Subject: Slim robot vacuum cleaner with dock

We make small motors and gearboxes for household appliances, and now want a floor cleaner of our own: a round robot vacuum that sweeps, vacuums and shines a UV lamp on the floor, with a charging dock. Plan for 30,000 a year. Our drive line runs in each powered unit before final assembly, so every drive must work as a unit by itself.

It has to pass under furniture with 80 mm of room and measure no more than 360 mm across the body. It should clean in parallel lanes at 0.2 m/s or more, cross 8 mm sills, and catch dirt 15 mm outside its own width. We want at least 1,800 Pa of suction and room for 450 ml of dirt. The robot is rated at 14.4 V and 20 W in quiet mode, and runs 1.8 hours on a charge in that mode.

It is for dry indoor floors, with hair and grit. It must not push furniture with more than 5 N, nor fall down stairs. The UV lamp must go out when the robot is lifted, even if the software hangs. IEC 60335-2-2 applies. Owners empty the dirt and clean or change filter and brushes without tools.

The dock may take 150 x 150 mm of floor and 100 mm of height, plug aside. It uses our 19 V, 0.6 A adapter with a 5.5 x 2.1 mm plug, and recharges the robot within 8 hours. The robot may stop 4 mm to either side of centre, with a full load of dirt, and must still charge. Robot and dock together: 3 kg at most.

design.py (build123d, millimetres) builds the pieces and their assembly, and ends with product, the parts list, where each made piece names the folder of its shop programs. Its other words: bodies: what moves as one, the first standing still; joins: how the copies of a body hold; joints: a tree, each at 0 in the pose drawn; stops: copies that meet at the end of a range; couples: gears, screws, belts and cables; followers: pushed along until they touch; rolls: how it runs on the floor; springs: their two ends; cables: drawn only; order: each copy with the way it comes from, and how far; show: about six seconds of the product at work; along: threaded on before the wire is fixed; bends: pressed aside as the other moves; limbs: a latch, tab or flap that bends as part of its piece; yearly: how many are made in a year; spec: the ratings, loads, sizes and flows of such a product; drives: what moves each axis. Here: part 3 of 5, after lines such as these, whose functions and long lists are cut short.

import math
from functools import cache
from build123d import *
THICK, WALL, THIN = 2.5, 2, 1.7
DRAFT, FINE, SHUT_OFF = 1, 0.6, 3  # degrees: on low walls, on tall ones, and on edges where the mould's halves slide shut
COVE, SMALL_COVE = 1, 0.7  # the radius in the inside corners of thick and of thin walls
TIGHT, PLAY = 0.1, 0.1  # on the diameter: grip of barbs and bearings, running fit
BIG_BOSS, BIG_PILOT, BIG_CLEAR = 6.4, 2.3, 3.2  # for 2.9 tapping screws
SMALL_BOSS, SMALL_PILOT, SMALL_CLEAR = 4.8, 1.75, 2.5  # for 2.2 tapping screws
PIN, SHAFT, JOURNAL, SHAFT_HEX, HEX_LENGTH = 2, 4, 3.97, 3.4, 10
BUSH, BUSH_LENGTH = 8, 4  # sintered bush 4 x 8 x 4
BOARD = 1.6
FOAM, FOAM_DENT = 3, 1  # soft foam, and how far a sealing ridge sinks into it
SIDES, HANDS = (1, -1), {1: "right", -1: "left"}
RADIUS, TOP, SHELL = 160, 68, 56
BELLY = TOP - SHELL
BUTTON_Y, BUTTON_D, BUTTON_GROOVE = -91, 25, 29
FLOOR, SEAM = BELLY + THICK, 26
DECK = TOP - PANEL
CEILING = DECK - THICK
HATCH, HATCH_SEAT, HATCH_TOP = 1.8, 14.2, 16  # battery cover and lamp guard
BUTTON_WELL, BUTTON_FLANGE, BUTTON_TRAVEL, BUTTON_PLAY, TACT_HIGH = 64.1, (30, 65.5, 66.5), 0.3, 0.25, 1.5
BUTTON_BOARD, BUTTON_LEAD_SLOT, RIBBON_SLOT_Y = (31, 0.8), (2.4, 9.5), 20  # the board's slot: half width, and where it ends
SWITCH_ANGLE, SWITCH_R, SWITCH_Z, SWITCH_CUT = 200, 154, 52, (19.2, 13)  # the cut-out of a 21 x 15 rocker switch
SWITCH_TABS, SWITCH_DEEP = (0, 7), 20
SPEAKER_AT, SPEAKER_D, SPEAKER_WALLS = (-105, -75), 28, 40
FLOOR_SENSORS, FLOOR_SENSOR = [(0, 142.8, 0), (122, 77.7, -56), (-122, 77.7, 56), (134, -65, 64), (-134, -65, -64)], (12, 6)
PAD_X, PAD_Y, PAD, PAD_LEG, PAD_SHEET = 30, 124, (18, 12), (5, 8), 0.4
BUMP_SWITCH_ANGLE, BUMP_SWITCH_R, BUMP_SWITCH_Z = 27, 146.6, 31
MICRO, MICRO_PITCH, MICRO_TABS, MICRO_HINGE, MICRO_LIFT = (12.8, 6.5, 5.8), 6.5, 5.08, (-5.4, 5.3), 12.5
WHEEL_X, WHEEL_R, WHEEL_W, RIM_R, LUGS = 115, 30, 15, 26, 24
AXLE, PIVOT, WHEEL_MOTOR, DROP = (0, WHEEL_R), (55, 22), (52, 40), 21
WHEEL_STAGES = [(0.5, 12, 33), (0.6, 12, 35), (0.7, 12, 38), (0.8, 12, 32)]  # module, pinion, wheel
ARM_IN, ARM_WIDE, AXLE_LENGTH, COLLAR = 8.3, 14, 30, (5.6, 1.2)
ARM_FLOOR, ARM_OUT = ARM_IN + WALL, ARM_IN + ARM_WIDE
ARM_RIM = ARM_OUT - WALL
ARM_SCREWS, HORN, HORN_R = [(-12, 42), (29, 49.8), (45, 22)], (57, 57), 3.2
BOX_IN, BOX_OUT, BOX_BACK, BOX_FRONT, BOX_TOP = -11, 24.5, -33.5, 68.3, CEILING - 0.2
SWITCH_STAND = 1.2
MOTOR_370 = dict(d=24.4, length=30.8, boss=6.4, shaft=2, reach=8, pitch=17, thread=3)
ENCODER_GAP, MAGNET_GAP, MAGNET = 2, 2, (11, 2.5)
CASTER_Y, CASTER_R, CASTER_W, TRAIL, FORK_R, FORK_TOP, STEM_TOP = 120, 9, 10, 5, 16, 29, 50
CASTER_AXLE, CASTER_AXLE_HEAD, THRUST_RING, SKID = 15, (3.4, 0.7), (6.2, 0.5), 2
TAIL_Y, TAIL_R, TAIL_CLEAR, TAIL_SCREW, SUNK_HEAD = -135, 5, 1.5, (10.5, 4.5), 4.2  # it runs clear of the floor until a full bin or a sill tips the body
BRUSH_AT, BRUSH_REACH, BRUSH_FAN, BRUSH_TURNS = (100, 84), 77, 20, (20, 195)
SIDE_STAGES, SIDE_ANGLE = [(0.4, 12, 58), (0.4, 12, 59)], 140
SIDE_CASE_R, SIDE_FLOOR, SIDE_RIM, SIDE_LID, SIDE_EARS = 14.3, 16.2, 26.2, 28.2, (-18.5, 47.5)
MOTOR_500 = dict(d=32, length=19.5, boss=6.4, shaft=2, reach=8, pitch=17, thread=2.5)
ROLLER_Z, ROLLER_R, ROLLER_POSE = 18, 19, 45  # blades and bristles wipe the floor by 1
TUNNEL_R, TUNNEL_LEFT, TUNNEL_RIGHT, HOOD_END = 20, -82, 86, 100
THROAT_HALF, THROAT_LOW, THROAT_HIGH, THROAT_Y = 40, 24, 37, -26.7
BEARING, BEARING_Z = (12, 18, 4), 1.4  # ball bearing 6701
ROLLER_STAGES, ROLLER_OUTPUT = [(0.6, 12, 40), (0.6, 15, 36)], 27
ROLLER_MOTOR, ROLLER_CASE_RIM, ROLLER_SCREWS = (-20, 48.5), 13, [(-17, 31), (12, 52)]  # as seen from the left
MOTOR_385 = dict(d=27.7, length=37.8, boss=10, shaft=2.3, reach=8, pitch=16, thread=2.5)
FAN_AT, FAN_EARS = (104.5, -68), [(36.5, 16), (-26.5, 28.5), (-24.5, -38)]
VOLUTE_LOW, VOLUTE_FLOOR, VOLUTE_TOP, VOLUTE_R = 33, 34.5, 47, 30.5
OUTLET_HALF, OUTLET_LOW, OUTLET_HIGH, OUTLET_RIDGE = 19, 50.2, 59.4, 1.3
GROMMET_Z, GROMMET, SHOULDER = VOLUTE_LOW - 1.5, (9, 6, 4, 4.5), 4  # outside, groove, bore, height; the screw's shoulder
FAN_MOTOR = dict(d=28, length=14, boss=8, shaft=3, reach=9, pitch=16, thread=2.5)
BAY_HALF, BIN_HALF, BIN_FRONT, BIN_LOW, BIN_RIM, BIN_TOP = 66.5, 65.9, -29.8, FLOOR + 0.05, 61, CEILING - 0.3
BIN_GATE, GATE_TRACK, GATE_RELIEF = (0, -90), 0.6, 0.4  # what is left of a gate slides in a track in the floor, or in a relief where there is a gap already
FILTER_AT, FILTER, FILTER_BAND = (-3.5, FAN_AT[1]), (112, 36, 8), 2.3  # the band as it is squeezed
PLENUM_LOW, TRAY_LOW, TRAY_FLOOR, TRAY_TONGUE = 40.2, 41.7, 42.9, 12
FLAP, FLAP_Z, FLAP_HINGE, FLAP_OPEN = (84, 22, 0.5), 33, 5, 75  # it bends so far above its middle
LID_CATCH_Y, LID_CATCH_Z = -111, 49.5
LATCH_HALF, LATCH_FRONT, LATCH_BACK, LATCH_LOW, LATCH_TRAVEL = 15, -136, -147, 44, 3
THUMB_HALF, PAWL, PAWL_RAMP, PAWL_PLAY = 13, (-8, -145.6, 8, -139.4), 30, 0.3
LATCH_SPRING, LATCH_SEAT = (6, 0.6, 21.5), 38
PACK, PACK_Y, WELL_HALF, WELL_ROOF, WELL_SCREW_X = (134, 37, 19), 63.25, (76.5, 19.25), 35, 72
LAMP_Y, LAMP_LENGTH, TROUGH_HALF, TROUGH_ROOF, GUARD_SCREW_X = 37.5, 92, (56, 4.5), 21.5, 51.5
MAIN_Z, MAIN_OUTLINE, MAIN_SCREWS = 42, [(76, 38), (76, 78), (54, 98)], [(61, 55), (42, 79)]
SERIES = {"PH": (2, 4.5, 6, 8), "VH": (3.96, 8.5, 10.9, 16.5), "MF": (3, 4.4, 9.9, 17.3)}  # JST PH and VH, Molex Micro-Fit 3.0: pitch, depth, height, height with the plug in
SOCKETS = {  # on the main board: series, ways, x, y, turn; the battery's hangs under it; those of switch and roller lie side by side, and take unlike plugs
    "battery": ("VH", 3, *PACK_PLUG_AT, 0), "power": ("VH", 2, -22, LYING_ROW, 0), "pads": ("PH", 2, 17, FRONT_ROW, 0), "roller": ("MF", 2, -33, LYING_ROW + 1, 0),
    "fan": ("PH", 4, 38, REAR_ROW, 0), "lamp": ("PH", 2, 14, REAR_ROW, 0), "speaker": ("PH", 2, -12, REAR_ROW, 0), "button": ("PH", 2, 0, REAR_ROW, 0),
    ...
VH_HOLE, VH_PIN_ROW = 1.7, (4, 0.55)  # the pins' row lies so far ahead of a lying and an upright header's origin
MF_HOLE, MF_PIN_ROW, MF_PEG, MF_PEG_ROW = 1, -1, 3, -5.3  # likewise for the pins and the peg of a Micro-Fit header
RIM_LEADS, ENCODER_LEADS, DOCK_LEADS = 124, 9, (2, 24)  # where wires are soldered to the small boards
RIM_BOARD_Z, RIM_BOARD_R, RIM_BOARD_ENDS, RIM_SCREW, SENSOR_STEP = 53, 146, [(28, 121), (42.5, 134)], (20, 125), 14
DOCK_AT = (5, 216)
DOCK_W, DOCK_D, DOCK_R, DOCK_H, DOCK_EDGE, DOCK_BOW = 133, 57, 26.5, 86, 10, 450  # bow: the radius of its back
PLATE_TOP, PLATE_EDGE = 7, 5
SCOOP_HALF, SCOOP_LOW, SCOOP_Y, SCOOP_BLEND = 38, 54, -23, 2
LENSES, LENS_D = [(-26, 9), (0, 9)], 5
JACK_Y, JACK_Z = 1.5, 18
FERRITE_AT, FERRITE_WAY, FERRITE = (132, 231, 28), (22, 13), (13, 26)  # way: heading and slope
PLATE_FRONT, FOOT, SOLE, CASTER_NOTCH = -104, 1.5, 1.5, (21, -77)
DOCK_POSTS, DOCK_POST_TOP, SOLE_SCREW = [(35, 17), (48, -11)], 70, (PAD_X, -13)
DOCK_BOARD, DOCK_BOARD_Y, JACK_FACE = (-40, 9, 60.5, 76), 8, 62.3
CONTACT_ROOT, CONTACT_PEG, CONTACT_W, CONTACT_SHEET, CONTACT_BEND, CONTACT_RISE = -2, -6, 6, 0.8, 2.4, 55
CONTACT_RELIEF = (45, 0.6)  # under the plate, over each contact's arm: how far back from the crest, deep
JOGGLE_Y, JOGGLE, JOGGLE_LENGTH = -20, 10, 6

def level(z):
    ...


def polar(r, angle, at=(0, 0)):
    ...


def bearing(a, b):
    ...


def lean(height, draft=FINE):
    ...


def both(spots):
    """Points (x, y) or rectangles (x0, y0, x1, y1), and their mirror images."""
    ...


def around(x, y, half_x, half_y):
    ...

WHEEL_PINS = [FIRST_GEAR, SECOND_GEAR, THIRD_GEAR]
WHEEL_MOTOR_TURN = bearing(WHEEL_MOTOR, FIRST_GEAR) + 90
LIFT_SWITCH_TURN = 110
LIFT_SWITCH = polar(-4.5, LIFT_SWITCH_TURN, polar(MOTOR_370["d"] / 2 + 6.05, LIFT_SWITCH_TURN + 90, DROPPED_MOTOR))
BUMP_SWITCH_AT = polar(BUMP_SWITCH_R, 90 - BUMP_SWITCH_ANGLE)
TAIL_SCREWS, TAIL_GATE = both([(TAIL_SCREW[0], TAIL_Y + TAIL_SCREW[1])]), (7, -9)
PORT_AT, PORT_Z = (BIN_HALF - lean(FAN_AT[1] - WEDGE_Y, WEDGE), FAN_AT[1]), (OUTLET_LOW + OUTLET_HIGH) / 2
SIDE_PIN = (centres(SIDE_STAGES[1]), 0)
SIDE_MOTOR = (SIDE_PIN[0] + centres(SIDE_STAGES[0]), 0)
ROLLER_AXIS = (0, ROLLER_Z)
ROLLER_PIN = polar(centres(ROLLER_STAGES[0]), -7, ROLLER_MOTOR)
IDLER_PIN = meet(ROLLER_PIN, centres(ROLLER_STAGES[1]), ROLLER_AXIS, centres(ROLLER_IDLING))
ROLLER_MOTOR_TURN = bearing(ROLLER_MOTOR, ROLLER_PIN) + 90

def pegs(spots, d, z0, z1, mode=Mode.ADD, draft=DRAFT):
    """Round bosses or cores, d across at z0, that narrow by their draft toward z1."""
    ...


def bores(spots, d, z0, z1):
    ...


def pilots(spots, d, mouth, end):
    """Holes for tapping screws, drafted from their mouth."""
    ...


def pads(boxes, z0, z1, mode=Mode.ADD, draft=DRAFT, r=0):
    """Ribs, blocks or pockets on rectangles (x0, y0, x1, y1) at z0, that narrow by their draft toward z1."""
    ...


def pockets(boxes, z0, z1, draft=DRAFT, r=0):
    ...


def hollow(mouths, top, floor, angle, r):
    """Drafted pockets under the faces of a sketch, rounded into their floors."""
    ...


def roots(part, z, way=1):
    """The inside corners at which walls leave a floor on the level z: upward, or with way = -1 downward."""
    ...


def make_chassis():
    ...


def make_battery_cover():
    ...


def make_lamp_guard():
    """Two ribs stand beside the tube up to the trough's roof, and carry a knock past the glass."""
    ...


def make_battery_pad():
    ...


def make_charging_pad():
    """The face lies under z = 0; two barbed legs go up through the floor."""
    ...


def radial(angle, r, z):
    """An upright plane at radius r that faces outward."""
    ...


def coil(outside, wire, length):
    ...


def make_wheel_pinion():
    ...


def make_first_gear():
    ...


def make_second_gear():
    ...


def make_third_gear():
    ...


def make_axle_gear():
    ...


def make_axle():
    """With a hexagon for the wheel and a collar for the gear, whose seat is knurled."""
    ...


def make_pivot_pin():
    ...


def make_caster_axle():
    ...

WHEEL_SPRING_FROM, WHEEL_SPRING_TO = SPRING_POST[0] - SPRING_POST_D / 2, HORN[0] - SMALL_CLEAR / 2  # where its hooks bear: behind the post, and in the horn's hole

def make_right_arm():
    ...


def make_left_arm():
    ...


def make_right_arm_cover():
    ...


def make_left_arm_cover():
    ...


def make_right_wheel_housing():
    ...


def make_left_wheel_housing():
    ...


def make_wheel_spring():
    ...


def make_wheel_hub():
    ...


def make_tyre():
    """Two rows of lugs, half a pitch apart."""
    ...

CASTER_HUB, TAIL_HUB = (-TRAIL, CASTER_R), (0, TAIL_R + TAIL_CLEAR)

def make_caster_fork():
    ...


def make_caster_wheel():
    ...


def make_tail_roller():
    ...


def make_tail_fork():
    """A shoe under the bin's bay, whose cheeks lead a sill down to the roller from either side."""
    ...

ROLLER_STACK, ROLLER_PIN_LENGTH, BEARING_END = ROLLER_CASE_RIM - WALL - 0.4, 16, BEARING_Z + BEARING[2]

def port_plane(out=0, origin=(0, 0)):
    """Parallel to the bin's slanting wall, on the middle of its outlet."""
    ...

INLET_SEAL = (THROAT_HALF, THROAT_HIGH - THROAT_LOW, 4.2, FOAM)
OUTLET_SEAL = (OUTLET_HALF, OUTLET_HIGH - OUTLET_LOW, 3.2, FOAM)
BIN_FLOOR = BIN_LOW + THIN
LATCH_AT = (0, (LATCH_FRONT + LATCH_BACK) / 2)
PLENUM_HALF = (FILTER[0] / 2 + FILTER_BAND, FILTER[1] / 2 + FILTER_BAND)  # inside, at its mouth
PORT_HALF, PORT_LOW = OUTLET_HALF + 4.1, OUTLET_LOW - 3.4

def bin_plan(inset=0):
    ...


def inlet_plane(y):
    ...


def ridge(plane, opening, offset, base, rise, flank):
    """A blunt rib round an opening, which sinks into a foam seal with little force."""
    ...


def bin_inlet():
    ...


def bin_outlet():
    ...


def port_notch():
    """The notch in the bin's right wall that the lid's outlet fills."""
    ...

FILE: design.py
def tray_window(side):
    """The window in an end of the plenum that a tongue of the tray snaps into."""
    with BuildPart() as way:
        with BuildSketch(Plane.YZ.offset(FILTER_AT[0] + side * (PLENUM_HALF[0] + 3))):
            with Locations((FILTER_AT[1], (TRAY_LOW + TRAY_FLOOR) / 2)):
                Rectangle(TRAY_TONGUE + 0.6, TRAY_FLOOR - TRAY_LOW + 0.2)
        extrude(amount=-side * 3.2)
    return way.part


def catch_window(side):
    """The window in a side wall that a barb of the lid fills."""
    with BuildPart() as way:
        with BuildSketch(Plane.YZ.offset(side * (BIN_HALF + 2))):
            with Locations((LID_CATCH_Y, LID_CATCH_Z - 1.7)):
                Rectangle(8.6, 3.4)
        extrude(amount=-side * (WALL + 2.4))
    return way.part


def over_barb(side):
    """The room between a barb of the lid and the lid's edge."""
    with BuildPart() as room:
        pads([around(side * BIN_HALF, LID_CATCH_Y, WALL + 0.8, 4)], LID_CATCH_Z - 0.7, BIN_RIM, draft=0)
    return room.part


def latch_chamber(grow=0):
    """The plan of the walls round the latch."""
    with BuildSketch() as sketch:
        with Locations((0, LATCH_FRONT + 2.3 + grow)):
            Rectangle(2 * (LATCH_HALF + 2.3 + grow), 40, align=(Align.CENTER, Align.MAX))
    return sketch.sketch


def thumb_notch():
    sill = LATCH_LOW - LATCH_TRAVEL
    half = THUMB_HALF + 0.3 + lean(BIN_RIM - sill, SHUT_OFF)
    with BuildPart() as notch:
        pads([(-half, -RADIUS - 3, half, -RADIUS + 6)], BIN_RIM, sill, draft=SHUT_OFF)
    return notch.part


def make_bin():
    root, slim = BIN_FRONT - 0.6, lean(BIN_RIM - BIN_FLOOR)
    with BuildPart() as tub:
        extrude(level(BIN_RIM) * bin_plan(), BIN_LOW - BIN_RIM, taper=FINE)
        fillet(tub.faces().sort_by(Axis.Z)[0].edges(), 1.5)
        # the dirt's room and the latch's chamber, with its guides and the spring's seat
        with BuildSketch(level(BIN_RIM), mode=Mode.PRIVATE) as mouths:
            add(bin_plan(WALL))
            add(latch_chamber(-slim) - latch_chamber(slim - 2.3), mode=Mode.SUBTRACT)
            fillet([corner for corner in mouths.vertices() if abs(corner.X) < LATCH_HALF + 3], COVE + 0.6)
        hollow(mouths.sketch, BIN_RIM, BIN_FLOOR, FINE, COVE)
        pads(both([around(LATCH_HALF, LATCH_BACK - 1.05, 1.5, 1.05)]), BIN_FLOOR, BIN_RIM, draft=FINE)
        pockets([around(0, LATCH_FRONT, 3, slim + GATE_RELIEF)], BIN_RIM, LATCH_SEAT, draft=FINE)  # clears the latch's gate
        pads([around(*LATCH_AT, 4, 0.9), around(*LATCH_AT, 0.9, 4)], BIN_FLOOR, LATCH_SEAT, draft=FINE)
        pads([around(*LATCH_AT, 2.1, 0.65), around(*LATCH_AT, 0.65, 2.1)], LATCH_SEAT, LATCH_SEAT + 3)
        add(thumb_notch(), mode=Mode.SUBTRACT)
        ridge(inlet_plane(root), INLET_SEAL, 1, 2.2, THROAT_Y - FOAM + FOAM_DENT - root, 20)
        add(bin_inlet(), mode=Mode.SUBTRACT)
        add(port_notch(), mode=Mode.SUBTRACT)
        for s in SIDES:
            add(catch_window(s), mode=Mode.SUBTRACT)
    return tub.part


def make_inlet_flap():
    """Glued above the inlet, it hangs shut and keeps the dirt in; the draught lifts it."""
    wide, long, thick = FLAP
    with BuildPart() as flap:
        pads([around(0, 0, wide / 2, long / 2)], 0, thick, draft=0, r=2)
    return flap.part


def make_bin_lid():
    """The room above the filter and its outlet are one with the lid, so that air reaches the fan only through the filter."""
    face = BIN_HALF - WALL - 0.15
    barb = [(-0.5, 0), (0, 0), (0.7, -0.7), (0.7, -1.3), (-0.2, -3.2), (-0.5, -3.2)]
    (half_x, half_y), slim = PLENUM_HALF, lean(BIN_RIM - PORT_LOW, SHUT_OFF)
    with BuildPart() as lid:
        with BuildSketch(level(BIN_RIM)):
            add(bin_plan())
            add(latch_chamber(-1), mode=Mode.SUBTRACT)
        extrude(amount=BIN_TOP - BIN_RIM)
        # plenum, whose cove stops at the seat of the bin's rim
        pads([around(*FILTER_AT, half_x + THIN, half_y + THIN)], BIN_RIM, PLENUM_LOW, draft=FINE, r=2 + FILTER_BAND + THIN)
        fillet(roots(lid, BIN_RIM, -1), COVE)
        with BuildSketch(level(BIN_RIM)):
            add(bin_plan())
            add(bin_plan(WALL + PLAY), mode=Mode.SUBTRACT)
        extrude(amount=COVE, dir=(0, 0, -1), mode=Mode.SUBTRACT)
        with BuildSketch(level(BIN_RIM)):  # the lip lies inside the wall
            add(bin_plan(WALL + PLAY))
            add(bin_plan(WALL + 1.3), mode=Mode.SUBTRACT)
            add(latch_chamber(0.3), mode=Mode.SUBTRACT)
        extrude(amount=2.5, dir=(0, 0, -1))
        # the outlet with its sealing ridge, and the pegs that the filter stops on
        with BuildSketch(port_plane()):
            Polygon((-PORT_HALF, BIN_RIM - PORT_Z), (slim - PORT_HALF, PORT_LOW - PORT_Z), (PORT_HALF - slim, PORT_LOW - PORT_Z), (PORT_HALF, BIN_RIM - PORT_Z), align=None)
        extrude(amount=-12)
        ridge(port_plane(), OUTLET_SEAL, 0.2, 3, OUTLET_RIDGE, 42)
        pockets([around(*FILTER_AT, half_x, half_y)], PLENUM_LOW, BIN_RIM, draft=FINE, r=2 + FILTER_BAND)
        fillet(roots(lid, BIN_RIM, -1).filter_by(lambda edge: abs(edge.center().X - FILTER_AT[0]) < half_x + 0.5 and abs(edge.center().Y - FILTER_AT[1]) < half_y + 0.5), COVE)
        add(bin_outlet(), mode=Mode.SUBTRACT)
        for s in SIDES:
            add(tray_window(s), mode=Mode.SUBTRACT)
        pegs([(FILTER_AT[0] + x, FILTER_AT[1] + s * (FILTER[1] / 2 - 1.4)) for x in (-40, 0, 40) for s in SIDES], 2.6, BIN_RIM, TRAY_FLOOR + FILTER[2] + 0.1)
        # two latches with 45 degree ramps, and the tab that lifts it
        pads(both([(face - 1.5, LID_CATCH_Y - 5.5, face, LID_CATCH_Y + 5.5)]), BIN_RIM, LID_CATCH_Z - 4.4, draft=FINE)
        with BuildSketch(Plane.XZ.offset(-LID_CATCH_Y)):
            for s in SIDES:
                Polygon(*[(s * (face - 0.1 + x), LID_CATCH_Z + z) for x, z in barb[::-s]], align=None)
        extrude(amount=4, both=True)
        pads([around(0, BIN_FRONT, 15, 1.8)], BIN_RIM, BIN_TOP, r=1.5)
    return lid.part


def make_filter_tray():
    """A coarse screen that holds the filter in. It is the same either way round, and bows out of its windows when its fin is pulled."""
    half_x, half_y = PLENUM_HALF
    with BuildPart() as tray:
        pads([around(0, 0, half_x + 0.6, TRAY_TONGUE / 2)], TRAY_LOW, TRAY_FLOOR, draft=30)
        pads([around(0, 0, half_x - 0.2, half_y - 0.2)], TRAY_LOW, TRAY_FLOOR, r=2 + FILTER_BAND)
        with BuildSketch(level(TRAY_LOW)):
            with GridLocations(4.5, 18.8, 24, 2):
                RectangleRounded(3.2, 17, SMALL_COVE)
        extrude(amount=TRAY_FLOOR - TRAY_LOW, mode=Mode.SUBTRACT)
        pads([around(0, 0, 10, 0.85)], TRAY_LOW, TRAY_LOW - 6, draft=FINE)
    return tray.part


def make_latch():
    top, ledge = BIN_RIM - 0.05, LATCH_LOW + 6
    x0, y0, x1, y1 = PAWL
    with BuildPart() as latch:
        pads([(-LATCH_HALF, LATCH_BACK, LATCH_HALF, LATCH_FRONT)], LATCH_LOW, top, draft=FINE, r=0.8)
        with BuildSketch(level(LATCH_LOW)):  # thumb ledge
            with Locations((0, LATCH_BACK + 1)):
                Rectangle(2 * THUMB_HALF, 20, align=(Align.CENTER, Align.MAX))
            Circle(RADIUS - 0.2, mode=Mode.INTERSECT)
        extrude(amount=ledge - LATCH_LOW, taper=DRAFT)
        fillet(roots(latch, ledge), COVE)
        pads([around(0, y, THUMB_HALF - 3, 0.6) for y in (-151, -154, -157)], ledge, ledge + 0.5, draft=10)
        pads([PAWL], top, DECK - 0.3)
        with BuildSketch(Plane.YZ):  # the ramp begins well under the deck
            Polygon((y1, CEILING - 0.7), (y1, TOP), (y0, TOP), (y0, CEILING - 0.7 + lean(y1 - y0, PAWL_RAMP)), align=None)
        extrude(amount=x1, both=True, mode=Mode.SUBTRACT)
        pockets([(1.6 - LATCH_HALF, LATCH_BACK + 1.6, LATCH_HALF - 1.6, LATCH_FRONT - 1.6)], LATCH_LOW, LATCH_SEAT + LATCH_SPRING[2], draft=FINE, r=COVE)
        pockets([(1.6 - THUMB_HALF, -RADIUS + 2.4, THUMB_HALF - 1.6, LATCH_BACK)], LATCH_LOW, ledge - THIN, r=COVE)
        fillet(roots(latch, LATCH_SEAT + LATCH_SPRING[2], -1) + roots(latch, ledge - THIN, -1), SMALL_COVE)
        pegs([LATCH_AT], 4.2, LATCH_SEAT + LATCH_SPRING[2], LATCH_SEAT + LATCH_SPRING[2] - 3)
    return latch.part


def make_latch_cap():
    x0, y0, x1, y1 = PAWL
    with BuildPart() as cap:
        with BuildSketch(level(BIN_RIM)):
            add(latch_chamber(-1.15))
            Circle(RADIUS, mode=Mode.INTERSECT)
        extrude(amount=BIN_TOP - BIN_RIM)
        pads(both([(LATCH_HALF - 1, -RADIUS + 4.5, LATCH_HALF + 0.35, LATCH_BACK - 1.8)]), BIN_RIM, BIN_RIM - 1.5)  # tongues that locate it for the weld
        pockets([(x0 - 0.3, y0 - 0.3, x1 + 0.3, y1 + 0.1), (-THUMB_HALF, -RADIUS - 1, THUMB_HALF, LATCH_BACK - 1)], BIN_RIM, BIN_TOP, draft=0)
    return cap.part


def make_latch_spring():
    return coil(*LATCH_SPRING)


# ---- Boards, bare, with the underside on z = 0 ----
def make_main_board():
    with BuildPart() as board:
        with BuildSketch():
            Polygon(*MAIN_OUTLINE, *[(-x, y) for x, y in reversed(MAIN_OUTLINE)], align=None)
        extrude(amount=BOARD)
        bores(both(MAIN_SCREWS), BIG_CLEAR, 0, BOARD)
        for name, (series, ways, x, y, _) in SOCKETS.items():
            pins = [x + SERIES[series][0] * (k - (ways - 1) / 2) for k in range(ways)]
            if series == "VH":
                bores([(pin, y + VH_PIN_ROW[name == "battery"]) for pin in pins], VH_HOLE, 0, BOARD)
            if series == "MF":
                bores([(pin, y + MF_PIN_ROW) for pin in pins], MF_HOLE, 0, BOARD)
                bores([(x, y + MF_PEG_ROW)], MF_PEG, 0, BOARD)
    return board.part


RIM_BOARD_CORNER = (RIM_BOARD_ENDS[1][0], math.sqrt(RIM_BOARD_R**2 - RIM_BOARD_ENDS[1][0] ** 2))


def make_side_sensor_board():
    right = [*RIM_BOARD_ENDS, RIM_BOARD_CORNER]
    left = [(-x, y) for x, y in reversed(right)]
    with BuildPart() as board:
        with BuildSketch():
            with BuildLine():
                Polyline(*left, *right)
                ThreePointArc(right[-1], (0, RIM_BOARD_R), left[0])
            make_face()
        extrude(amount=BOARD, dir=(0, 0, 1))
        bores(both([RIM_SCREW]), SMALL_CLEAR, 0, BOARD)
    return board.part


def make_front_sensor_board():
    return make_side_sensor_board()


def make_button_board():
    """The flat cable passes under the button's flange in a slot, and is soldered inside it."""
    half, end = BUTTON_LEAD_SLOT
    with BuildPart() as board:
        pegs([(0, 0)], BUTTON_BOARD[0], 0, BUTTON_BOARD[1], draft=0)
        pockets([(-half, end, half, BUTTON_BOARD[0])], 0, BUTTON_BOARD[1], draft=0, r=1)
    return board.part


TERMINAL_X, TERMINAL_HOLE, ENCODER_HOLE = 9, 2, 3.5


def make_encoder_board():
    with BuildPart() as board:
        pegs([(0, 0)], MOTOR_370["d"], 0, BOARD, draft=0)
        bores([(0, 0)], ENCODER_HOLE, 0, BOARD)
        bores(both([(TERMINAL_X, 0)]), TERMINAL_HOLE, 0, BOARD)
    return board.part


def make_dock_board():
    with BuildPart() as board:
        pads([DOCK_BOARD], 0, BOARD, draft=0)
        pockets([around(JACK_FACE - x, JACK_Z, 0.5, 1.5) for x in (7.7, 13.7)] + [around(JACK_FACE - 10.7, JACK_Z + 4.7, 1.5, 0.5)], 0, BOARD, draft=0, r=0.45)  # for the socket's tags
    return board.part


# ---- Dock: the origin lies under the middle of the tower ----
PLATE_UNDER, SOLE_TOP = PLATE_TOP - WALL, FOOT + SOLE
CONTACT_Y = PAD_Y - DOCK_AT[1]

def tower_plan(inset=0):
    with BuildSketch() as sketch:
        with Locations((0, -DOCK_D / 2 + inset)):
            Rectangle(DOCK_W - 2 * inset, 2 * DOCK_D, align=(Align.CENTER, Align.MIN))
        with Locations((0, DOCK_D / 2 - DOCK_BOW)):
            Circle(DOCK_BOW - inset, mode=Mode.INTERSECT)
        fillet(sketch.vertices(), DOCK_R - inset)
    return sketch.sketch


def plate_plan(inset=0):
    """The foot plate, forked round the robot's caster."""
    half, end = CASTER_NOTCH
    with BuildSketch() as sketch:
        with Locations((0, 0)):
            Rectangle(DOCK_W - 0.6 - 2 * inset, -PLATE_FRONT - inset, align=(Align.CENTER, Align.MAX))
        with Locations((0, end + inset)):
            Rectangle(2 * (half + inset), 60, align=(Align.CENTER, Align.MAX), mode=Mode.SUBTRACT)
        front = sketch.vertices().group_by(Axis.Y)[0].sort_by(Axis.X)
        fillet([front[0], front[-1]], 18 - inset)
        fillet(sketch.vertices().group_by(Axis.Y)[0].sort_by_distance((0, PLATE_FRONT))[:2], 6 - inset)
        fillet(sketch.vertices().filter_by_position(Axis.Y, end + inset - 0.1, end + inset + 0.1), 14 + inset)
    return sketch.sketch


def foot_plate(inset):
    with BuildPart() as plate:
        extrude(level(FOOT) * plate_plan(inset), PLATE_TOP - inset - FOOT, dir=(0, 0, 1))
        fillet(plate.faces().sort_by(Axis.Z)[-1].edges().sort_by(Axis.Y)[:-1], PLATE_EDGE - inset)
        extrude(level(FOOT) * tower_plan(inset), PLATE_TOP - inset - FOOT, taper=DRAFT)
    return plate.part


def make_dock_base():
    forks = [around(x, DOCK_BOARD_Y + BOARD / 2, 1, 4) for x in (-28, 28, 44)]
    with BuildPart() as base:
        add(foot_plate(0))
        add(foot_plate(WALL), mode=Mode.SUBTRACT)
        with BuildSketch(level(PLATE_TOP)):  # lip that centres the tower
            add(tower_plan(THICK + 0.2))
            add(tower_plan(THICK + 1.5), mode=Mode.SUBTRACT)
        extrude(amount=2, taper=DRAFT)
        # posts, the board's forks and the seats of the contacts
        pegs(both(DOCK_POSTS), 11, PLATE_TOP, DOCK_POST_TOP, draft=FINE)
        pegs(both(DOCK_POSTS), 7.6, PLATE_UNDER, DOCK_POST_TOP - WALL, Mode.SUBTRACT, FINE)
        bores(both(DOCK_POSTS), BIG_CLEAR, DOCK_POST_TOP - WALL, DOCK_POST_TOP)
        pads(forks + [around(DOCK_BOARD[0] - 1.1, DOCK_BOARD_Y, 1, 3)], PLATE_TOP, DOCK_BOARD[1] + 5)
        pockets([around(10, DOCK_BOARD_Y + BOARD / 2, 45, BOARD / 2 + 0.15)], DOCK_BOARD[1] + 5, DOCK_BOARD[1])
        pegs(both([SOLE_SCREW]), SMALL_BOSS, PLATE_TOP, PLATE_TOP + 5)
        bores(both([SOLE_SCREW]), SMALL_PILOT, PLATE_UNDER, PLATE_TOP + 3.8)
        pegs(both([(PAD_X, CONTACT_PEG)]), PIN - 0.06, PLATE_UNDER, SOLE_TOP + 0.1)
        pockets(both([(PAD_X - 3.6, CONTACT_Y - 6.5, PAD_X + 3.6, CONTACT_Y + 9), around(PAD_X, CONTACT_ROOT + 2.5, 2, 3.2)]), PLATE_UNDER - 1, PLATE_TOP, draft=0, r=1)
        # room for the contacts to follow the pads when the robot sits back on its tail roller
        pockets(both([(PAD_X - 3.6, CONTACT_Y, PAD_X + 3.6, CONTACT_Y + CONTACT_RELIEF[0])]), PLATE_UNDER, PLATE_UNDER + CONTACT_RELIEF[1], draft=0, r=1)
    return base.part


def make_dock_sole():
    screws = both([SOLE_SCREW])
    with BuildPart() as sole:
        with BuildSketch(level(FOOT)):
            add(plate_plan(WALL + 0.5))
            add(tower_plan(WALL + 0.3))
        extrude(amount=SOLE, dir=(0, 0, 1))
        pegs(screws, 7.8, SOLE_TOP, PLATE_UNDER - CONTACT_SHEET)  # the screws clamp the contacts too
        pockets(both([(PAD_X - 4, CONTACT_Y, PAD_X + 4, JOGGLE_Y)]), SOLE_TOP, SOLE_TOP - 0.5, r=1)
        pads(both([around(50, -55, 0.6, 30)]) + [around(0, -50, 0.6, 18), around(0, 20, 25, 0.6)], SOLE_TOP, PLATE_UNDER)
        pegs(screws, 4.8, FOOT, SOLE_TOP, Mode.SUBTRACT)
        bores(screws, SMALL_CLEAR, FOOT, PLATE_UNDER)
    return sole.part


def tower_body(inset):
    with BuildPart() as body:
        extrude(level(PLATE_TOP) * tower_plan(inset + 0.1), DOCK_H - inset - PLATE_TOP, taper=FINE)
        fillet(body.faces().sort_by(Axis.Z)[-1].edges(), DOCK_EDGE - inset)
    return body.part


BEAM_Z = SCOOP_LOW + 13


def beam_opening():
    with BuildPart() as way:
        with BuildSketch(Plane.XZ.offset(-SCOOP_Y + 0.5)):
            with Locations((0, BEAM_Z)):
                RectangleRounded(2 * SCOOP_HALF - 12, 18, 3)
        extrude(amount=-3.3)
    return way.part


def jack_opening(reach=2):
    with BuildPart() as way:
        with BuildSketch(Plane.YZ.offset(DOCK_W / 2 + reach)):
            with Locations((JACK_Y, JACK_Z)):
                Circle(5.2)
        extrude(amount=-reach - THICK - 1.2)
    return way.part


def make_dock_tower():
    roof = DOCK_H - THICK
    with BuildPart() as room:
        add(tower_body(THICK))
        pockets([(-SCOOP_HALF - WALL, -DOCK_D, SCOOP_HALF + WALL, SCOOP_Y + WALL + 0.3)], roof + 1, SCOOP_LOW - WALL, draft=FINE, r=5)
        middle = section(room.part, Plane.YZ, mode=Mode.PRIVATE).face()
        corners = middle.vertices().sort_by_distance((0, -DOCK_D, SCOOP_LOW))[:1] + middle.vertices().sort_by_distance((0, SCOOP_Y, DOCK_H))[:1]
        extrude(middle - middle.fillet_2d(COVE, corners), SCOOP_HALF - 3.5, both=True, mode=Mode.SUBTRACT)  # coves above and under the scoop
    with BuildPart() as tower:
        add(tower_body(0))
        pockets([(-SCOOP_HALF, -DOCK_D, SCOOP_HALF, SCOOP_Y + lean(DOCK_H - SCOOP_LOW))], DOCK_H, SCOOP_LOW, draft=FINE, r=3)
        scoop = tower.faces().filter_by(lambda face: face.bounding_box().size.X < 2 * SCOOP_HALF + 0.1 and abs(face.center().X) < SCOOP_HALF + 0.1)
        fillet([edge for edge in scoop.edges() if sum(edge in face.edges() for face in scoop) == 1], SCOOP_BLEND)
        add(room.part, mode=Mode.SUBTRACT)
        # bosses, the baffles between the three beams and the board's upper forks
        pegs(both(DOCK_POSTS), BIG_BOSS + 0.2, roof + 1, DOCK_POST_TOP)
        pilots(both(DOCK_POSTS), BIG_PILOT, DOCK_POST_TOP, roof - 1)
        pads(both([(3.2, SCOOP_Y + 4.5, 5, DOCK_BOARD_Y - 1), (12, DOCK_BOARD_Y - 3, 14, DOCK_BOARD_Y + 5)]), roof + 0.5, BEAM_Z - 7, draft=FINE)
        pockets([around(0, DOCK_BOARD_Y + BOARD / 2, 20, BOARD / 2 + 0.25)], BEAM_Z - 7, DOCK_BOARD[3] + 0.1, draft=FINE)
        add(beam_opening(), mode=Mode.SUBTRACT)
        add(jack_opening(), mode=Mode.SUBTRACT)
        bores(LENSES, LENS_D + PLAY, roof, DOCK_H)
    return tower.part


PANE = (2 * SCOOP_HALF - 7, 27 - GATE_RELIEF, 1.5)


def make_dock_window():
    with BuildPart() as window:
        pads([around(0, 0, PANE[0] / 2, PANE[1] / 2)], 0, PANE[2], r=2)
    return window.part


def make_dock_lens():
    """A light pipe; z = 0 is the tower's top."""
    with BuildPart() as lens:
        pegs([(0, 0)], LENS_D, -THICK, 0.5, draft=0)
        fillet(lens.faces().sort_by(Axis.Z)[-1].edges(), 0.5)
        pegs([(0, 0)], LENS_D + 2, -THICK, -THICK - 1.2)  # collar
        pegs([(0, 0)], LENS_D - 1, -THICK - 1.2, DOCK_BOARD[3] + 1 - DOCK_H)
    return lens.part


def contact_line():
    """Corners (y, z) of the contact's middle line, as the robot holds it down: tail, joggle, foot of the hump, crest, tip."""
    rise, mid = math.radians(CONTACT_RISE), CONTACT_BEND + CONTACT_SHEET / 2
    root = (JOGGLE_Y, PLATE_UNDER - CONTACT_SHEET / 2)
    arm = polar(JOGGLE_LENGTH, 180 + JOGGLE, root)
    low = arm[1]
    crest = BELLY - PAD_SHEET + 0.2 - CONTACT_SHEET / 2 + mid * (1 / math.cos(rise) - 1)
    run = (crest - low) / math.tan(rise)
    return [(CONTACT_ROOT, root[1]), root, arm, (CONTACT_Y + run, low), (CONTACT_Y, crest), (CONTACT_Y - 0.85 * run, crest - 0.85 * (crest - low))]


def make_dock_contact():
    with BuildPart() as contact:
        with BuildSketch(Plane.YZ):
            with BuildLine():
                FilletPolyline(*contact_line(), radius=CONTACT_BEND + CONTACT_SHEET / 2)
            trace(line_width=CONTACT_SHEET)
        extrude(amount=CONTACT_W / 2, both=True)
        bores([(0, CONTACT_PEG)], PIN, 0, PLATE_TOP)
        bores([(0, SOLE_SCREW[1])], SMALL_CLEAR, 0, PLATE_TOP)
    return contact.part


# ---- Bought parts, to their catalogue sizes ----
def screw(d, length, head, height, point):
    """A pan head with a cross recess."""
    with BuildPart() as part:
        with BuildSketch(Plane.XZ):
            Polygon((0, -length), (d / 2 - point[0], -length), (d / 2, point[1] - length), (d / 2, 0), (head / 2, 0), (head / 2, 0.55 * height), (0.32 * head, height), (0, height), align=None)
        revolve(axis=Axis.Z)
        pockets([around(0, 0, 0.27 * head, 0.06 * head), around(0, 0, 0.06 * head, 0.27 * head)], height, 0.4 * height, draft=0)
    return part.part


def make_long_screw():
    return screw(2.9, 9.5, 5.5, 2.4, (1.15, 2.3))


def make_short_screw():
    return screw(2.9, 8, 5.5, 2.4, (1.15, 2.3))


def make_small_screw():
    return screw(2.2, 6.5, 4.2, 1.8, (0.9, 1.75))


def make_tiny_screw():
    return screw(1.7, 9.5, 3.2, 1.4, (0.7, 1.35))


def make_fan_screw():
    """Its shoulder seats on the boss, and so sets the squeeze of the grommet."""
    with BuildPart() as part:
        add(screw(2.9, SHOULDER + 7, 8, 2, (1.15, 2.3)))
        pegs([(0, 0)], GROMMET[2], 0, -SHOULDER, draft=0)
    return part.part


def make_tail_screw():
    """ISO 7050, countersunk; the head's face lies on z = 0."""
    with BuildPart() as part:
        with BuildSketch(Plane.XZ):
            Polygon((0, -6.5), (0.2, -6.5), (1.1, -4.75), (1.1, 1.1 - SUNK_HEAD / 2), (SUNK_HEAD / 2, 0), (0, 0), align=None)
        revolve(axis=Axis.Z)
        pockets([around(0, 0, 1, 0.25), around(0, 0, 0.25, 1)], 0, -0.8, draft=0)
    return part.part


def make_m3_screw():
    return screw(3, 5, 5.6, 2.4, (0.35, 0.35))


def make_m25_screw():
    return screw(2.5, 5, 5, 2.1, (0.3, 0.3))


def make_short_m25_screw():
    return screw(2.5, 4, 5, 2.1, (0.3, 0.3))


def dowel(d, length):
    with BuildPart() as pin:
        pegs([(0, 0)], d, 0, length, draft=0)
        chamfer(pin.edges().filter_by(GeomType.CIRCLE), 0.1 * d)
    return pin.part


def ring(bore, outside, length):
    with BuildPart() as part:
        pegs([(0, 0)], outside, 0, length, draft=0)
        chamfer(part.edges().filter_by(GeomType.CIRCLE), 0.2)
        bores([(0, 0)], bore, 0, length)
    return part.part


def make_gear_pin():
    return dowel(PIN, ARM_WIDE)


def make_long_gear_pin():
    return dowel(PIN, ROLLER_PIN_LENGTH)


def make_roller_pin():
    return dowel(3, 20)


def make_bush():
    return ring(SHAFT, BUSH, BUSH_LENGTH)


def make_roller_bush():
    return ring(3, 6, 6)


def make_bearing():
    """The outer ring with the seals."""
    return ring(BEARING[0] + 2, *BEARING[1:])


def make_bearing_ring():
    return ring(BEARING[0], BEARING[0] + 1.9, BEARING[2])


def make_magnet():
    return ring(MOTOR_370["shaft"] - 0.03, *MAGNET)


def motor_can(motor, tabs=3):
    """The face lies on z = 0 and the shaft points to +z; screws and terminals lie along x."""
    d, length, middle = motor["d"], motor["length"], [(0, 0)]
    with BuildPart() as can:
        pegs(middle, d, 0, 3 - length, draft=0)
        fillet(can.faces().sort_by(Axis.Z)[-1].edges(), 0.8)
        pegs(middle, d - 1, 3 - length, -length, draft=0)  # end cap
        pegs(middle, motor["boss"], 1.5, -length - 1.5, draft=0)
        pads(both([around(TERMINAL_X, 0, 0.2, 0.9)]), -length, -length - tabs, draft=0)
        bores(middle, motor["shaft"] + 0.04, 2, -length - 2)
        bores(both([(motor["pitch"] / 2, 0)]), motor["thread"], 0, -4)
    return can.part


def motor_shaft(motor, tail=1):
    with BuildPart() as shaft:
        pegs([(0, 0)], motor["shaft"], motor["reach"], -motor["length"] - tail, draft=0)
        chamfer(shaft.edges().filter_by(GeomType.CIRCLE), 0.2)
    return shaft.part


def make_wheel_motor():
    return motor_can(MOTOR_370, ENCODER_GAP + BOARD + 1)


def make_wheel_rotor():
    return motor_shaft(MOTOR_370, ENCODER_GAP + BOARD + MAGNET_GAP + MAGNET[1])


def make_side_motor():
    return motor_can(MOTOR_500)


def make_side_rotor():
    return motor_shaft(MOTOR_500)


def make_roller_motor():
    return motor_can(MOTOR_385, 5)


def make_roller_rotor():
    return motor_shaft(MOTOR_385)


def make_fan_motor():
    return motor_can(FAN_MOTOR)


def make_fan_rotor():
    return motor_shaft(FAN_MOTOR)


def motor_threads(motor):
    pitch = {3: 0.5, 2.5: 0.45}[motor["thread"]]
    return [{"male": False, "d": motor["thread"], "pitch": pitch, "from": [x, 0, 0], "to": [x, 0, -4]} for x, _ in both([(motor["pitch"] / 2, 0)])]


def make_microswitch():
    length, height, thick = MICRO
    with BuildPart() as case:
        pads([(-length / 2, -1.5, length / 2, height - 1.5)], 0, thick, draft=0, r=0.4)
        pads([around(x, -3.25, 0.25, 1.75) for x in (-MICRO_TABS, 0, MICRO_TABS)], thick / 2 - 0.6, thick / 2 + 0.6, draft=0)
        bores(both([(MICRO_PITCH / 2, 0)]), PIN, 0, thick)
        bores([MICRO_HINGE], 1.3, 1.2, thick - 1.2)
    return case.part


def make_bump_lever():
    return switch_lever(20)


def make_drop_lever():
    return switch_lever(10.8)


def switch_lever(reach):
    with BuildPart() as lever:
        with Locations(Location((*MICRO_HINGE, MICRO[2] / 2), (0, 0, MICRO_LIFT))):
            Cylinder(0.6, 3.2)
            Box(reach, 0.3, 3.2, align=(Align.MIN, Align.CENTER, Align.CENTER))
    return lever.part


def make_floor_sensor():
    """An infrared pair in a snap-in case; z = 0 is the underside of the floor."""
    half, wide, grip = FLOOR_SENSOR[0] / 2, FLOOR_SENSOR[1] / 2, FLOOR - BELLY
    with BuildPart() as sensor:
        with BuildSketch(Plane.XZ):
            right = [(half + 1, -0.8), (half + 1, 0), (half, 0), (half, grip), (half + 0.45, grip + 0.05), (half, grip + 3), (half, 13)]
            Polygon(*right, *[(-x, z) for x, z in reversed(right)], align=None)
        extrude(amount=wide, both=True)
        pockets(both([(half - 1.7, -wide, half - 0.8, wide)]), 0.3, 11.5, draft=0)
        bores(both([(2, 0)]), 3, -0.8, 1.5)
    return sensor.part


def make_power_switch():
    half = SWITCH_CUT[0] / 2
    with BuildPart() as switch:
        pads([around(0, 0, 10.5, 7.5)], 0, 2, draft=0, r=0.8)
        pads([around(0, 0, half - 0.05, SWITCH_CUT[1] / 2 - 0.05)], 0, -12.5, draft=0)
        pads([around(x, 0, 0.4, 2.4) for x in SWITCH_TABS], -12.5, -SWITCH_DEEP, draft=0)
        with BuildSketch(Plane.XZ):  # snap legs
            for s in SIDES:
                Polygon(*[(s * (half + x), z) for x, z in [(-0.15, -2), (-0.15, -7), (0.45, -2)][::s]], align=None)
        extrude(amount=2.5, both=True)
        pockets(both([(half - 1.65, -3, half - 0.85, 3)]), -0.5, -11.5, draft=0)
        pockets([around(0, 0, 7.5, 5.2)], 2, -2.5, draft=0)
    return switch.part


def make_power_rocker():
    with BuildPart() as rocker:
        with BuildSketch(Plane.XZ):
            Polygon((-7, -0.2), (0, -1.5), (7, 1.6), (6.5, 5.2), (0, 3.3), (-7.2, 2.5), align=None)
        extrude(amount=5.15, both=True)
    return rocker.part


def make_tact_switch():
    with BuildPart() as switch:
        pads([around(0, 0, 2.6, 2.6)], 0, 0.9, draft=0, r=0.5)
        bores([(0, 0)], 2.1, 0.1, 0.9)
    return switch.part


def make_tact_plunger():
    with BuildPart() as plunger:
        pegs([(0, 0)], 2, 0.1 + BUTTON_TRAVEL, TACT_HIGH, draft=0)
    return plunger.part


def make_speaker():
    """It faces down; the rim lies on z = 0."""
    r = SPEAKER_D / 2
    with BuildPart() as speaker:
        with BuildSketch(Plane.XZ):
            Polygon((0, 1.2), (r - 2, 0.4), (r - 2, 0), (r, 0), (r, 2), (8, 3), (8, 5), (0, 5), align=None)
        revolve(axis=Axis.Z)
    return speaker.part


def make_battery():
    """Four 18650 cells, two by two end to end, sleeved with their protection board."""
    length, wide, high = PACK
    with BuildPart() as pack:
        with BuildSketch(Plane.YZ):
            with Locations(*both([((wide - high) / 2, high / 2)])):
                Circle(high / 2)
            with Locations((0, high / 2)):
                Rectangle(wide - high, high - 2)
        extrude(amount=length / 2, both=True)
    return pack.part


def make_uv_lamp():
    high = TROUGH_ROOF - BELLY - HATCH
    with BuildPart() as lamp:
        pads(both([(LAMP_LENGTH / 2 - 7, -4.2, LAMP_LENGTH / 2, 4.2)]), 0, high, draft=0, r=1)  # silicone end caps
        with Locations((0, 0, high / 2)):
            Cylinder(2, LAMP_LENGTH - 8, rotation=(0, 90, 0))
    return lamp.part


def make_inverter():
    with BuildPart() as inverter:
        pads([around(0, 0, 21, 4.8)], 0, 9, draft=0, r=1)
    return inverter.part


def make_filter():
    length, wide, high = FILTER
    pleats = 9
    pitch = (wide - 4) / pleats
    zigzag = [(2 - wide / 2 + k * pitch / 2, 0.5 + (high - 2.5) * (k % 2)) for k in range(2 * pleats + 1)]
    with BuildPart() as hepa:
        pads([around(0, 0, length / 2, wide / 2)], 0, high, draft=0, r=2)
        pockets([around(0, 0, length / 2 - 2, wide / 2 - 2)], 0, high, draft=0)
        with BuildSketch(Plane.YZ):
            Polygon(*zigzag, *[(y, z + 1.5) for y, z in reversed(zigzag)], align=None)
        extrude(amount=length / 2 - 1, both=True)
    return hepa.part


def make_grommet():
    outside, groove, bore, high = GROMMET
    with BuildPart() as grommet:
        pegs([(0, 0)], outside, 0, 1.5, draft=0)
        pegs([(0, 0)], outside, high - 1.5, high, draft=0)
        pegs([(0, 0)], groove, 0, high, draft=0)
        bores([(0, 0)], bore, 0, high)
    return grommet.part


def make_lead_sleeve():
    with BuildPart() as sleeve:
        pads([around(0, 0, 2.6, 1.6)], 0, 3, draft=0, r=1.5)
        bores(both([(1, 0)]), 1.7, 0, 3)
    return sleeve.part


def make_foot():
    with BuildPart() as foot:
        pegs([(0, 0)], 10, 0, -FOOT, draft=28)
    return foot.part


def make_dc_socket():
    """5.5 x 2.1 barrel socket; z = 0 is the board, and the mouth at x = 0 faces +x."""
    with BuildPart() as socket:
        pads([(-14.5, -4.5, 0, 4.5)], 0, 11, draft=0)
        with Locations((0, 0, DOCK_BOARD_Y - JACK_Y)):
            Cylinder((5.5 - 0.04) / 2, 19, rotation=(0, 90, 0), mode=Mode.SUBTRACT)
    return socket.part


PLUG_LENGTH = 18


def make_dc_plug():
    with BuildPart() as plug:
        with BuildSketch(Plane.XZ):
            Polygon((0, -9.3), (2.45, -9.3), (2.75, -9), (2.75, 0.2), (4.6, 0.2), (4.6, 11), (3, 13), (2.4, PLUG_LENGTH), (0, PLUG_LENGTH), align=None)
        revolve(axis=Axis.Z)
    return plug.part


def plug_section(series, ways, grow):
    """The plug's section, with the rib that keys it."""
    pitch, deep, _, _ = SERIES[series]
    return [around(0, 0, pitch * ways / 2 + 0.45 + grow, deep / 2 - 0.5 + grow), (-0.5 - grow, -deep / 2, 0.5 + grow, 0)]


def header_body(series, ways, margin=0.95):
    pitch, deep, high, _ = SERIES[series]
    with BuildPart() as socket:
        pads([around(0, 0, pitch * ways / 2 + margin, deep / 2)], 0, high, draft=0)
        pockets(plug_section(series, ways, 0), 1.5, high, draft=0)
    return socket.part


def plug_body(series, ways):
    pitch, deep, high, plugged = SERIES[series]
    with BuildPart() as plug:
        pads(plug_section(series, ways, 0.01), 1.5, high, draft=0)
        pads([around(0, 0, pitch * ways / 2 + 0.9, deep / 2)], high, plugged, draft=0)
    return plug.part


def make_ph2_socket():
    return header_body("PH", 2)


def make_ph2_plug():
    return plug_body("PH", 2)


def make_ph3_socket():
    return header_body("PH", 3)


def make_ph3_plug():
    return plug_body("PH", 3)


def make_ph4_socket():
    return header_body("PH", 4)


def make_ph4_plug():
    return plug_body("PH", 4)


def make_ph6_socket():
    return header_body("PH", 6)


def make_ph6_plug():
    return plug_body("PH", 6)


def make_ph8_socket():
    return header_body("PH", 8)


def make_ph8_plug():
    return plug_body("PH", 8)


def make_vh2_socket():
    return header_body("VH", 2)


def make_vh2_plug():
    return plug_body("VH", 2)


def make_vh3_socket():
    return header_body("VH", 3)


def make_vh3_plug():
    return plug_body("VH", 3)


def make_mf2_socket():
    return header_body("MF", 2, 1.8)


def make_mf2_plug():
    return plug_body("MF", 2)


def make_ferrite():
    with BuildPart() as ferrite:
        Cylinder(FERRITE[0] / 2, FERRITE[1])
        fillet(ferrite.edges().filter_by(GeomType.CIRCLE), 3)
        Hole(1.55)
    return ferrite.part


# ---- Where the pieces stand; side is 1 on the right and -1 on the left ----
FLIP = Rot(180, 0, 0)
ACROSS = Plane.YZ.location  # z along the robot's x


def at(spot, z=0, turn=0):
    return Location((*spot, z), turn)


def sideways(x, side):
    return Plane((side * x, 0, 0), x_dir=(0, side, 0), z_dir=(side, 0, 0)).location


def in_wheel(side, spot=(0, 0), z=0, turn=0):
    return sideways(WHEEL_X, side) * at((side * spot[0], spot[1]), z, turn if side > 0 else 180 - turn)


def in_side_drive(side, spot=(0, 0), z=0, turn=0):
    return at((side * BRUSH_AT[0], BRUSH_AT[1]), 0, 90 + side * (SIDE_ANGLE - 90)) * at(spot, z, turn)


def in_roller_case(spot=(0, 0), z=0, turn=0):
    return sideways(-TUNNEL_LEFT, -1) * at(spot, z, turn)


def on_roller(x, turn=0):
    return Pos(x, 0, ROLLER_Z) * ACROSS * Rot(0, 0, ROLLER_POSE + turn)


def on_brush(side, turn=0):
    return at((side * BRUSH_AT[0], BRUSH_AT[1]), 0, BRUSH_TURNS[side < 0] + turn)


def in_dock(spot=(0, 0), z=0):
    return at(DOCK_AT) * at(spot, z)


def meshing(first, train):
    """The turn of each gear that puts a gap on its neighbour's tooth; train lists (centre, teeth in mesh, next centre, next teeth)."""
    turns = [first]
    for a, teeth_a, b, teeth_b in train:
        line = bearing(a, b)
        turns.append(line + 180 + 180 / teeth_b - (turns[-1] - line) * teeth_a / teeth_b)
    return turns


WHEEL_CENTRES = [WHEEL_MOTOR, *WHEEL_PINS, AXLE]
WHEEL_TURNS = meshing(0, [(a, stage[1], b, stage[2]) for a, b, stage in zip(WHEEL_CENTRES, WHEEL_CENTRES[1:], WHEEL_STAGES)])
SIDE_TURNS = meshing(0, [(SIDE_MOTOR, SIDE_STAGES[0][1], SIDE_PIN, SIDE_STAGES[0][2]), (SIDE_PIN, SIDE_STAGES[1][1], (0, 0), SIDE_STAGES[1][2])])
ROLLER_TURNS = meshing(ROLLER_POSE, [(ROLLER_AXIS, ROLLER_OUTPUT, IDLER_PIN, ROLLER_STAGES[1][2]), (IDLER_PIN, ROLLER_STAGES[1][2], ROLLER_PIN, ROLLER_STAGES[1][1]),
                           (ROLLER_PIN, ROLLER_STAGES[0][2], ROLLER_MOTOR, ROLLER_STAGES[0][1])])
ENCODER_Z = ARM_IN - MOTOR_370["length"] - ENCODER_GAP


def wheel_gear(side, k):
    return in_wheel(side, WHEEL_CENTRES[k], ARM_FLOOR + 0.2, WHEEL_TURNS[k])


def wheel_motor(side, z=ARM_IN):
    return in_wheel(side, WHEEL_MOTOR, z, WHEEL_MOTOR_TURN + 90 - 90 * side)


def encoder_leads(side):
    return wheel_motor(side, ENCODER_Z - BOARD) * FLIP * Pos(0, ENCODER_LEADS)


def side_motor(side):
    """The left motor is turned half round: its leads meet the other terminals, and it runs the other way."""
    return in_side_drive(side, SIDE_MOTOR, SIDE_LID, 90 * side) * FLIP


def screw_spots(motor):
    return [Pos(side * motor["pitch"] / 2, 0) for side in SIDES]


def either_way(side):
    """A microswitch is turned over to serve on the left."""
    return Pos() if side > 0 else Pos(0, 0, MICRO[2]) * FLIP


def drop_switch(side):
    return in_wheel(side, LIFT_SWITCH, BOX_IN - SWITCH_STAND - MICRO[2], LIFT_SWITCH_TURN) * either_way(-side)


def bump_switch(side):
    return at((side * BUMP_SWITCH_AT[0], BUMP_SWITCH_AT[1]), BUMP_SWITCH_Z, 90 - side * (90 + BUMP_SWITCH_ANGLE)) * either_way(side)


def on_socket(name):
    series, _, x, y, turn = SOCKETS[name]
    if name == "battery":
        return at((x, y), MAIN_Z, turn) * Rot(0, 180, 0)
    return at((x, y), MAIN_Z + BOARD, turn) * (Pos(0, 0, SERIES[series][1] / 2) * Rot(90, 0, 0) if series != "PH" else Pos())


CONNECTORS = {f"{series}{ways}": [name for name in SOCKETS if SOCKETS[name][:2] == (series, ways)] for series, ways, *_ in SOCKETS.values()}
ROLLER_MOTOR_AT = in_roller_case(ROLLER_MOTOR, 0, ROLLER_MOTOR_TURN)
FAN_MOTOR_AT = at(FAN_AT, VOLUTE_LOW)
POWER_SWITCH_AT = radial(SWITCH_ANGLE, SWITCH_R, SWITCH_Z).location
TAIL_AT = at((0, TAIL_Y), TAIL_HUB[1])
FLAP_AT = Pos(0, BIN_FRONT - WALL - lean(BIN_RIM - FLAP_Z), FLAP_Z) * Rot(90 - FINE, 0, 0)
TACT_AT = at((0, BUTTON_Y), BUTTON_WELL + BUTTON_BOARD[1])
DOCK_BOARD_AT = in_dock((0, DOCK_BOARD_Y + BOARD)) * Rot(90, 0, 0)
PLUG_AT = in_dock((JACK_FACE, JACK_Y), JACK_Z) * Rot(0, 90, 0)
FERRITE_PLACE = Pos(FERRITE_AT) * Rot(0, 0, FERRITE_WAY[0]) * Rot(0, 90 - FERRITE_WAY[1], 0)

if __name__ == "__main__":
    long_screw, short_screw, small_screw = make_long_screw(), make_short_screw(), make_small_screw()
    m3_screw, m25_screw, gear_pin, bush = make_m3_screw(), make_m25_screw(), make_gear_pin(), make_bush()
    pivot_pin, caster_axle, microswitch, tiny_screw = make_pivot_pin(), make_caster_axle(), make_microswitch(), make_tiny_screw()

    def copies(piece, places):
        return [place * piece for place in places]

    assembly = Compound(children=[
        Pos() * make_chassis(),  # Chassis-1
        *copies(make_floor_sensor(), [at((x, y), BELLY, turn) for x, y, turn in FLOOR_SENSORS]),  # Floor sensor
        *copies(make_charging_pad(), [at(spot, BELLY) for spot in both([(PAD_X, PAD_Y)])]),  # Charging pad
        at(SPEAKER_AT, FLOOR) * make_speaker(),  # Speaker-1
        at((0, LAMP_Y), BELLY + HATCH) * make_uv_lamp(),  # UV lamp-1
        at((0, LAMP_Y - 0.5), TROUGH_ROOF + WALL) * make_inverter(),  # Inverter-1
        at((0, LAMP_Y)) * make_lamp_guard(),  # Lamp guard-1
        *copies(small_screw, [at(spot, HATCH_SEAT) * FLIP for spot in both([(GUARD_SCREW_X, LAMP_Y)])]),  # Lamp guard screw
        at((0, PACK_Y), WELL_ROOF - FOAM) * make_battery_pad(),  # Battery pad-1
        at((0, PACK_Y), BELLY + HATCH) * make_battery(),  # Battery-1
        at((0, PACK_Y)) * make_battery_cover(),  # Battery cover-1
        *copies(small_screw, [at(spot, HATCH_SEAT) * FLIP for spot in both([(WELL_SCREW_X, PACK_Y)])]),  # Battery cover screw
        at((0, 0), MAIN_Z) * make_main_board(),  # Main board-1
        *copies(short_screw, [at(spot, MAIN_Z + BOARD) for spot in both(MAIN_SCREWS)]),  # Main board screw
        *copies(make_ph2_socket(), map(on_socket, CONNECTORS["PH2"])),  # PH2 socket
        *copies(make_ph2_plug(), map(on_socket, CONNECTORS["PH2"])),  # PH2 plug
        *copies(make_ph3_socket(), map(on_socket, CONNECTORS["PH3"])),  # PH3 socket
        *copies(make_ph3_plug(), map(on_socket, CONNECTORS["PH3"])),  # PH3 plug
        *copies(make_ph4_socket(), map(on_socket, CONNECTORS["PH4"])),  # PH4 socket
        *copies(make_ph4_plug(), map(on_socket, CONNECTORS["PH4"])),  # PH4 plug
        *copies(make_ph6_socket(), map(on_socket, CONNECTORS["PH6"])),  # PH6 socket
        *copies(make_ph6_plug(), map(on_socket, CONNECTORS["PH6"])),  # PH6 plug
        *copies(make_ph8_socket(), map(on_socket, CONNECTORS["PH8"])),  # PH8 socket
        *copies(make_ph8_plug(), map(on_socket, CONNECTORS["PH8"])),  # PH8 plug
        *copies(make_vh2_socket(), map(on_socket, CONNECTORS["VH2"])),  # VH2 socket
        *copies(make_vh2_plug(), map(on_socket, CONNECTORS["VH2"])),  # VH2 plug
        *copies(make_vh3_socket(), map(on_socket, CONNECTORS["VH3"])),  # VH3 socket
        *copies(make_vh3_plug(), map(on_socket, CONNECTORS["VH3"])),  # VH3 plug
        *copies(make_mf2_socket(), map(on_socket, CONNECTORS["MF2"])),  # MF2 socket
        *copies(make_mf2_plug(), map(on_socket, CONNECTORS["MF2"])),  # MF2 plug
        # caster and tail roller
        at((0, CASTER_Y)) * make_caster_fork(),  # Caster fork-1
        at((0, CASTER_Y), STEM_TOP + 2 * PLAY) * pivot_pin,  # Caster stem-1
        at((0, CASTER_Y - TRAIL), CASTER_R) * ACROSS * make_caster_wheel(),  # Caster wheel-1
        at((CASTER_AXLE / 2 + 0.15, CASTER_Y - TRAIL), CASTER_R) * ACROSS * caster_axle,  # Caster axle-1
        at((0, TAIL_Y)) * make_tail_fork(),  # Tail fork-1
        TAIL_AT * ACROSS * make_tail_roller(),  # Tail roller-1
        TAIL_AT * Pos(CASTER_AXLE / 2 + 0.3, 0) * ACROSS * caster_axle,  # Tail axle-1
        *copies(make_tail_screw(), [at(spot, FLOOR - 0.2) for spot in TAIL_SCREWS]),  # Tail screw
        # wheel modules
        sideways(WHEEL_X, 1) * make_right_wheel_housing(),  # Right wheel housing-1
        sideways(WHEEL_X, -1) * make_left_wheel_housing(),  # Left wheel housing-1
        sideways(WHEEL_X, 1) * make_right_arm(),  # Right arm-1
        sideways(WHEEL_X, -1) * make_left_arm(),  # Left arm-1
        sideways(WHEEL_X, 1) * make_right_arm_cover(),  # Right arm cover-1
        sideways(WHEEL_X, -1) * make_left_arm_cover(),  # Left arm cover-1
        *copies(small_screw, [in_wheel(s, spot, ARM_OUT) for s in SIDES for spot in ARM_SCREWS]),  # Arm screw
        *copies(pivot_pin, [in_wheel(s, PIVOT, ARM_OUT + 2 * PLAY) for s in SIDES]),  # Pivot pin
        *copies(gear_pin, [in_wheel(s, spot, ARM_IN) for s in SIDES for spot in WHEEL_PINS]),  # Wheel gear pin
        *copies(bush, [in_wheel(s, AXLE, ARM_FLOOR - BUSH_LENGTH) for s in SIDES]),  # Inner axle bush
        *copies(bush, [in_wheel(s, AXLE, ARM_RIM) for s in SIDES]),  # Outer axle bush
        *copies(make_wheel_motor(), [wheel_motor(s) for s in SIDES]),  # Wheel motor
        *copies(make_wheel_rotor(), [wheel_motor(s) for s in SIDES]),  # Wheel rotor
        *copies(m3_screw, [wheel_motor(s, ARM_FLOOR) * spot for s in SIDES for spot in screw_spots(MOTOR_370)]),  # Wheel motor screw
        *copies(make_encoder_board(), [wheel_motor(s, ENCODER_Z) * FLIP for s in SIDES]),  # Encoder board
        *copies(make_lead_sleeve(), [encoder_leads(s) for s in SIDES]),  # Lead sleeve
        *copies(make_magnet(), [wheel_motor(s, ENCODER_Z - BOARD - MAGNET_GAP) * FLIP for s in SIDES]),  # Encoder magnet
        *copies(make_wheel_pinion(), [wheel_gear(s, 0) for s in SIDES]),  # Wheel pinion
        *copies(make_first_gear(), [wheel_gear(s, 1) for s in SIDES]),  # First gear
        *copies(make_second_gear(), [wheel_gear(s, 2) for s in SIDES]),  # Second gear
        *copies(make_third_gear(), [wheel_gear(s, 3) for s in SIDES]),  # Third gear
        *copies(make_axle_gear(), [wheel_gear(s, 4) for s in SIDES]),  # Axle gear
        *copies(make_axle(), [in_wheel(s, AXLE, WALL - WHEEL_W / 2) for s in SIDES]),  # Axle
        *copies(make_wheel_hub(), [in_wheel(s, AXLE) for s in SIDES]),  # Wheel hub
        *copies(make_tyre(), [in_wheel(s, AXLE) for s in SIDES]),  # Tyre
        *copies(make_wheel_spring(), [in_wheel(s, (WHEEL_SPRING_FROM, HORN[1]), ARM_RIM + 1) * Rot(0, 90, 0) for s in SIDES]),  # Wheel spring
        *copies(microswitch, [drop_switch(s) for s in SIDES]),  # Drop switch

        *copies(make_drop_lever(), [drop_switch(s) for s in SIDES]),  # Drop lever
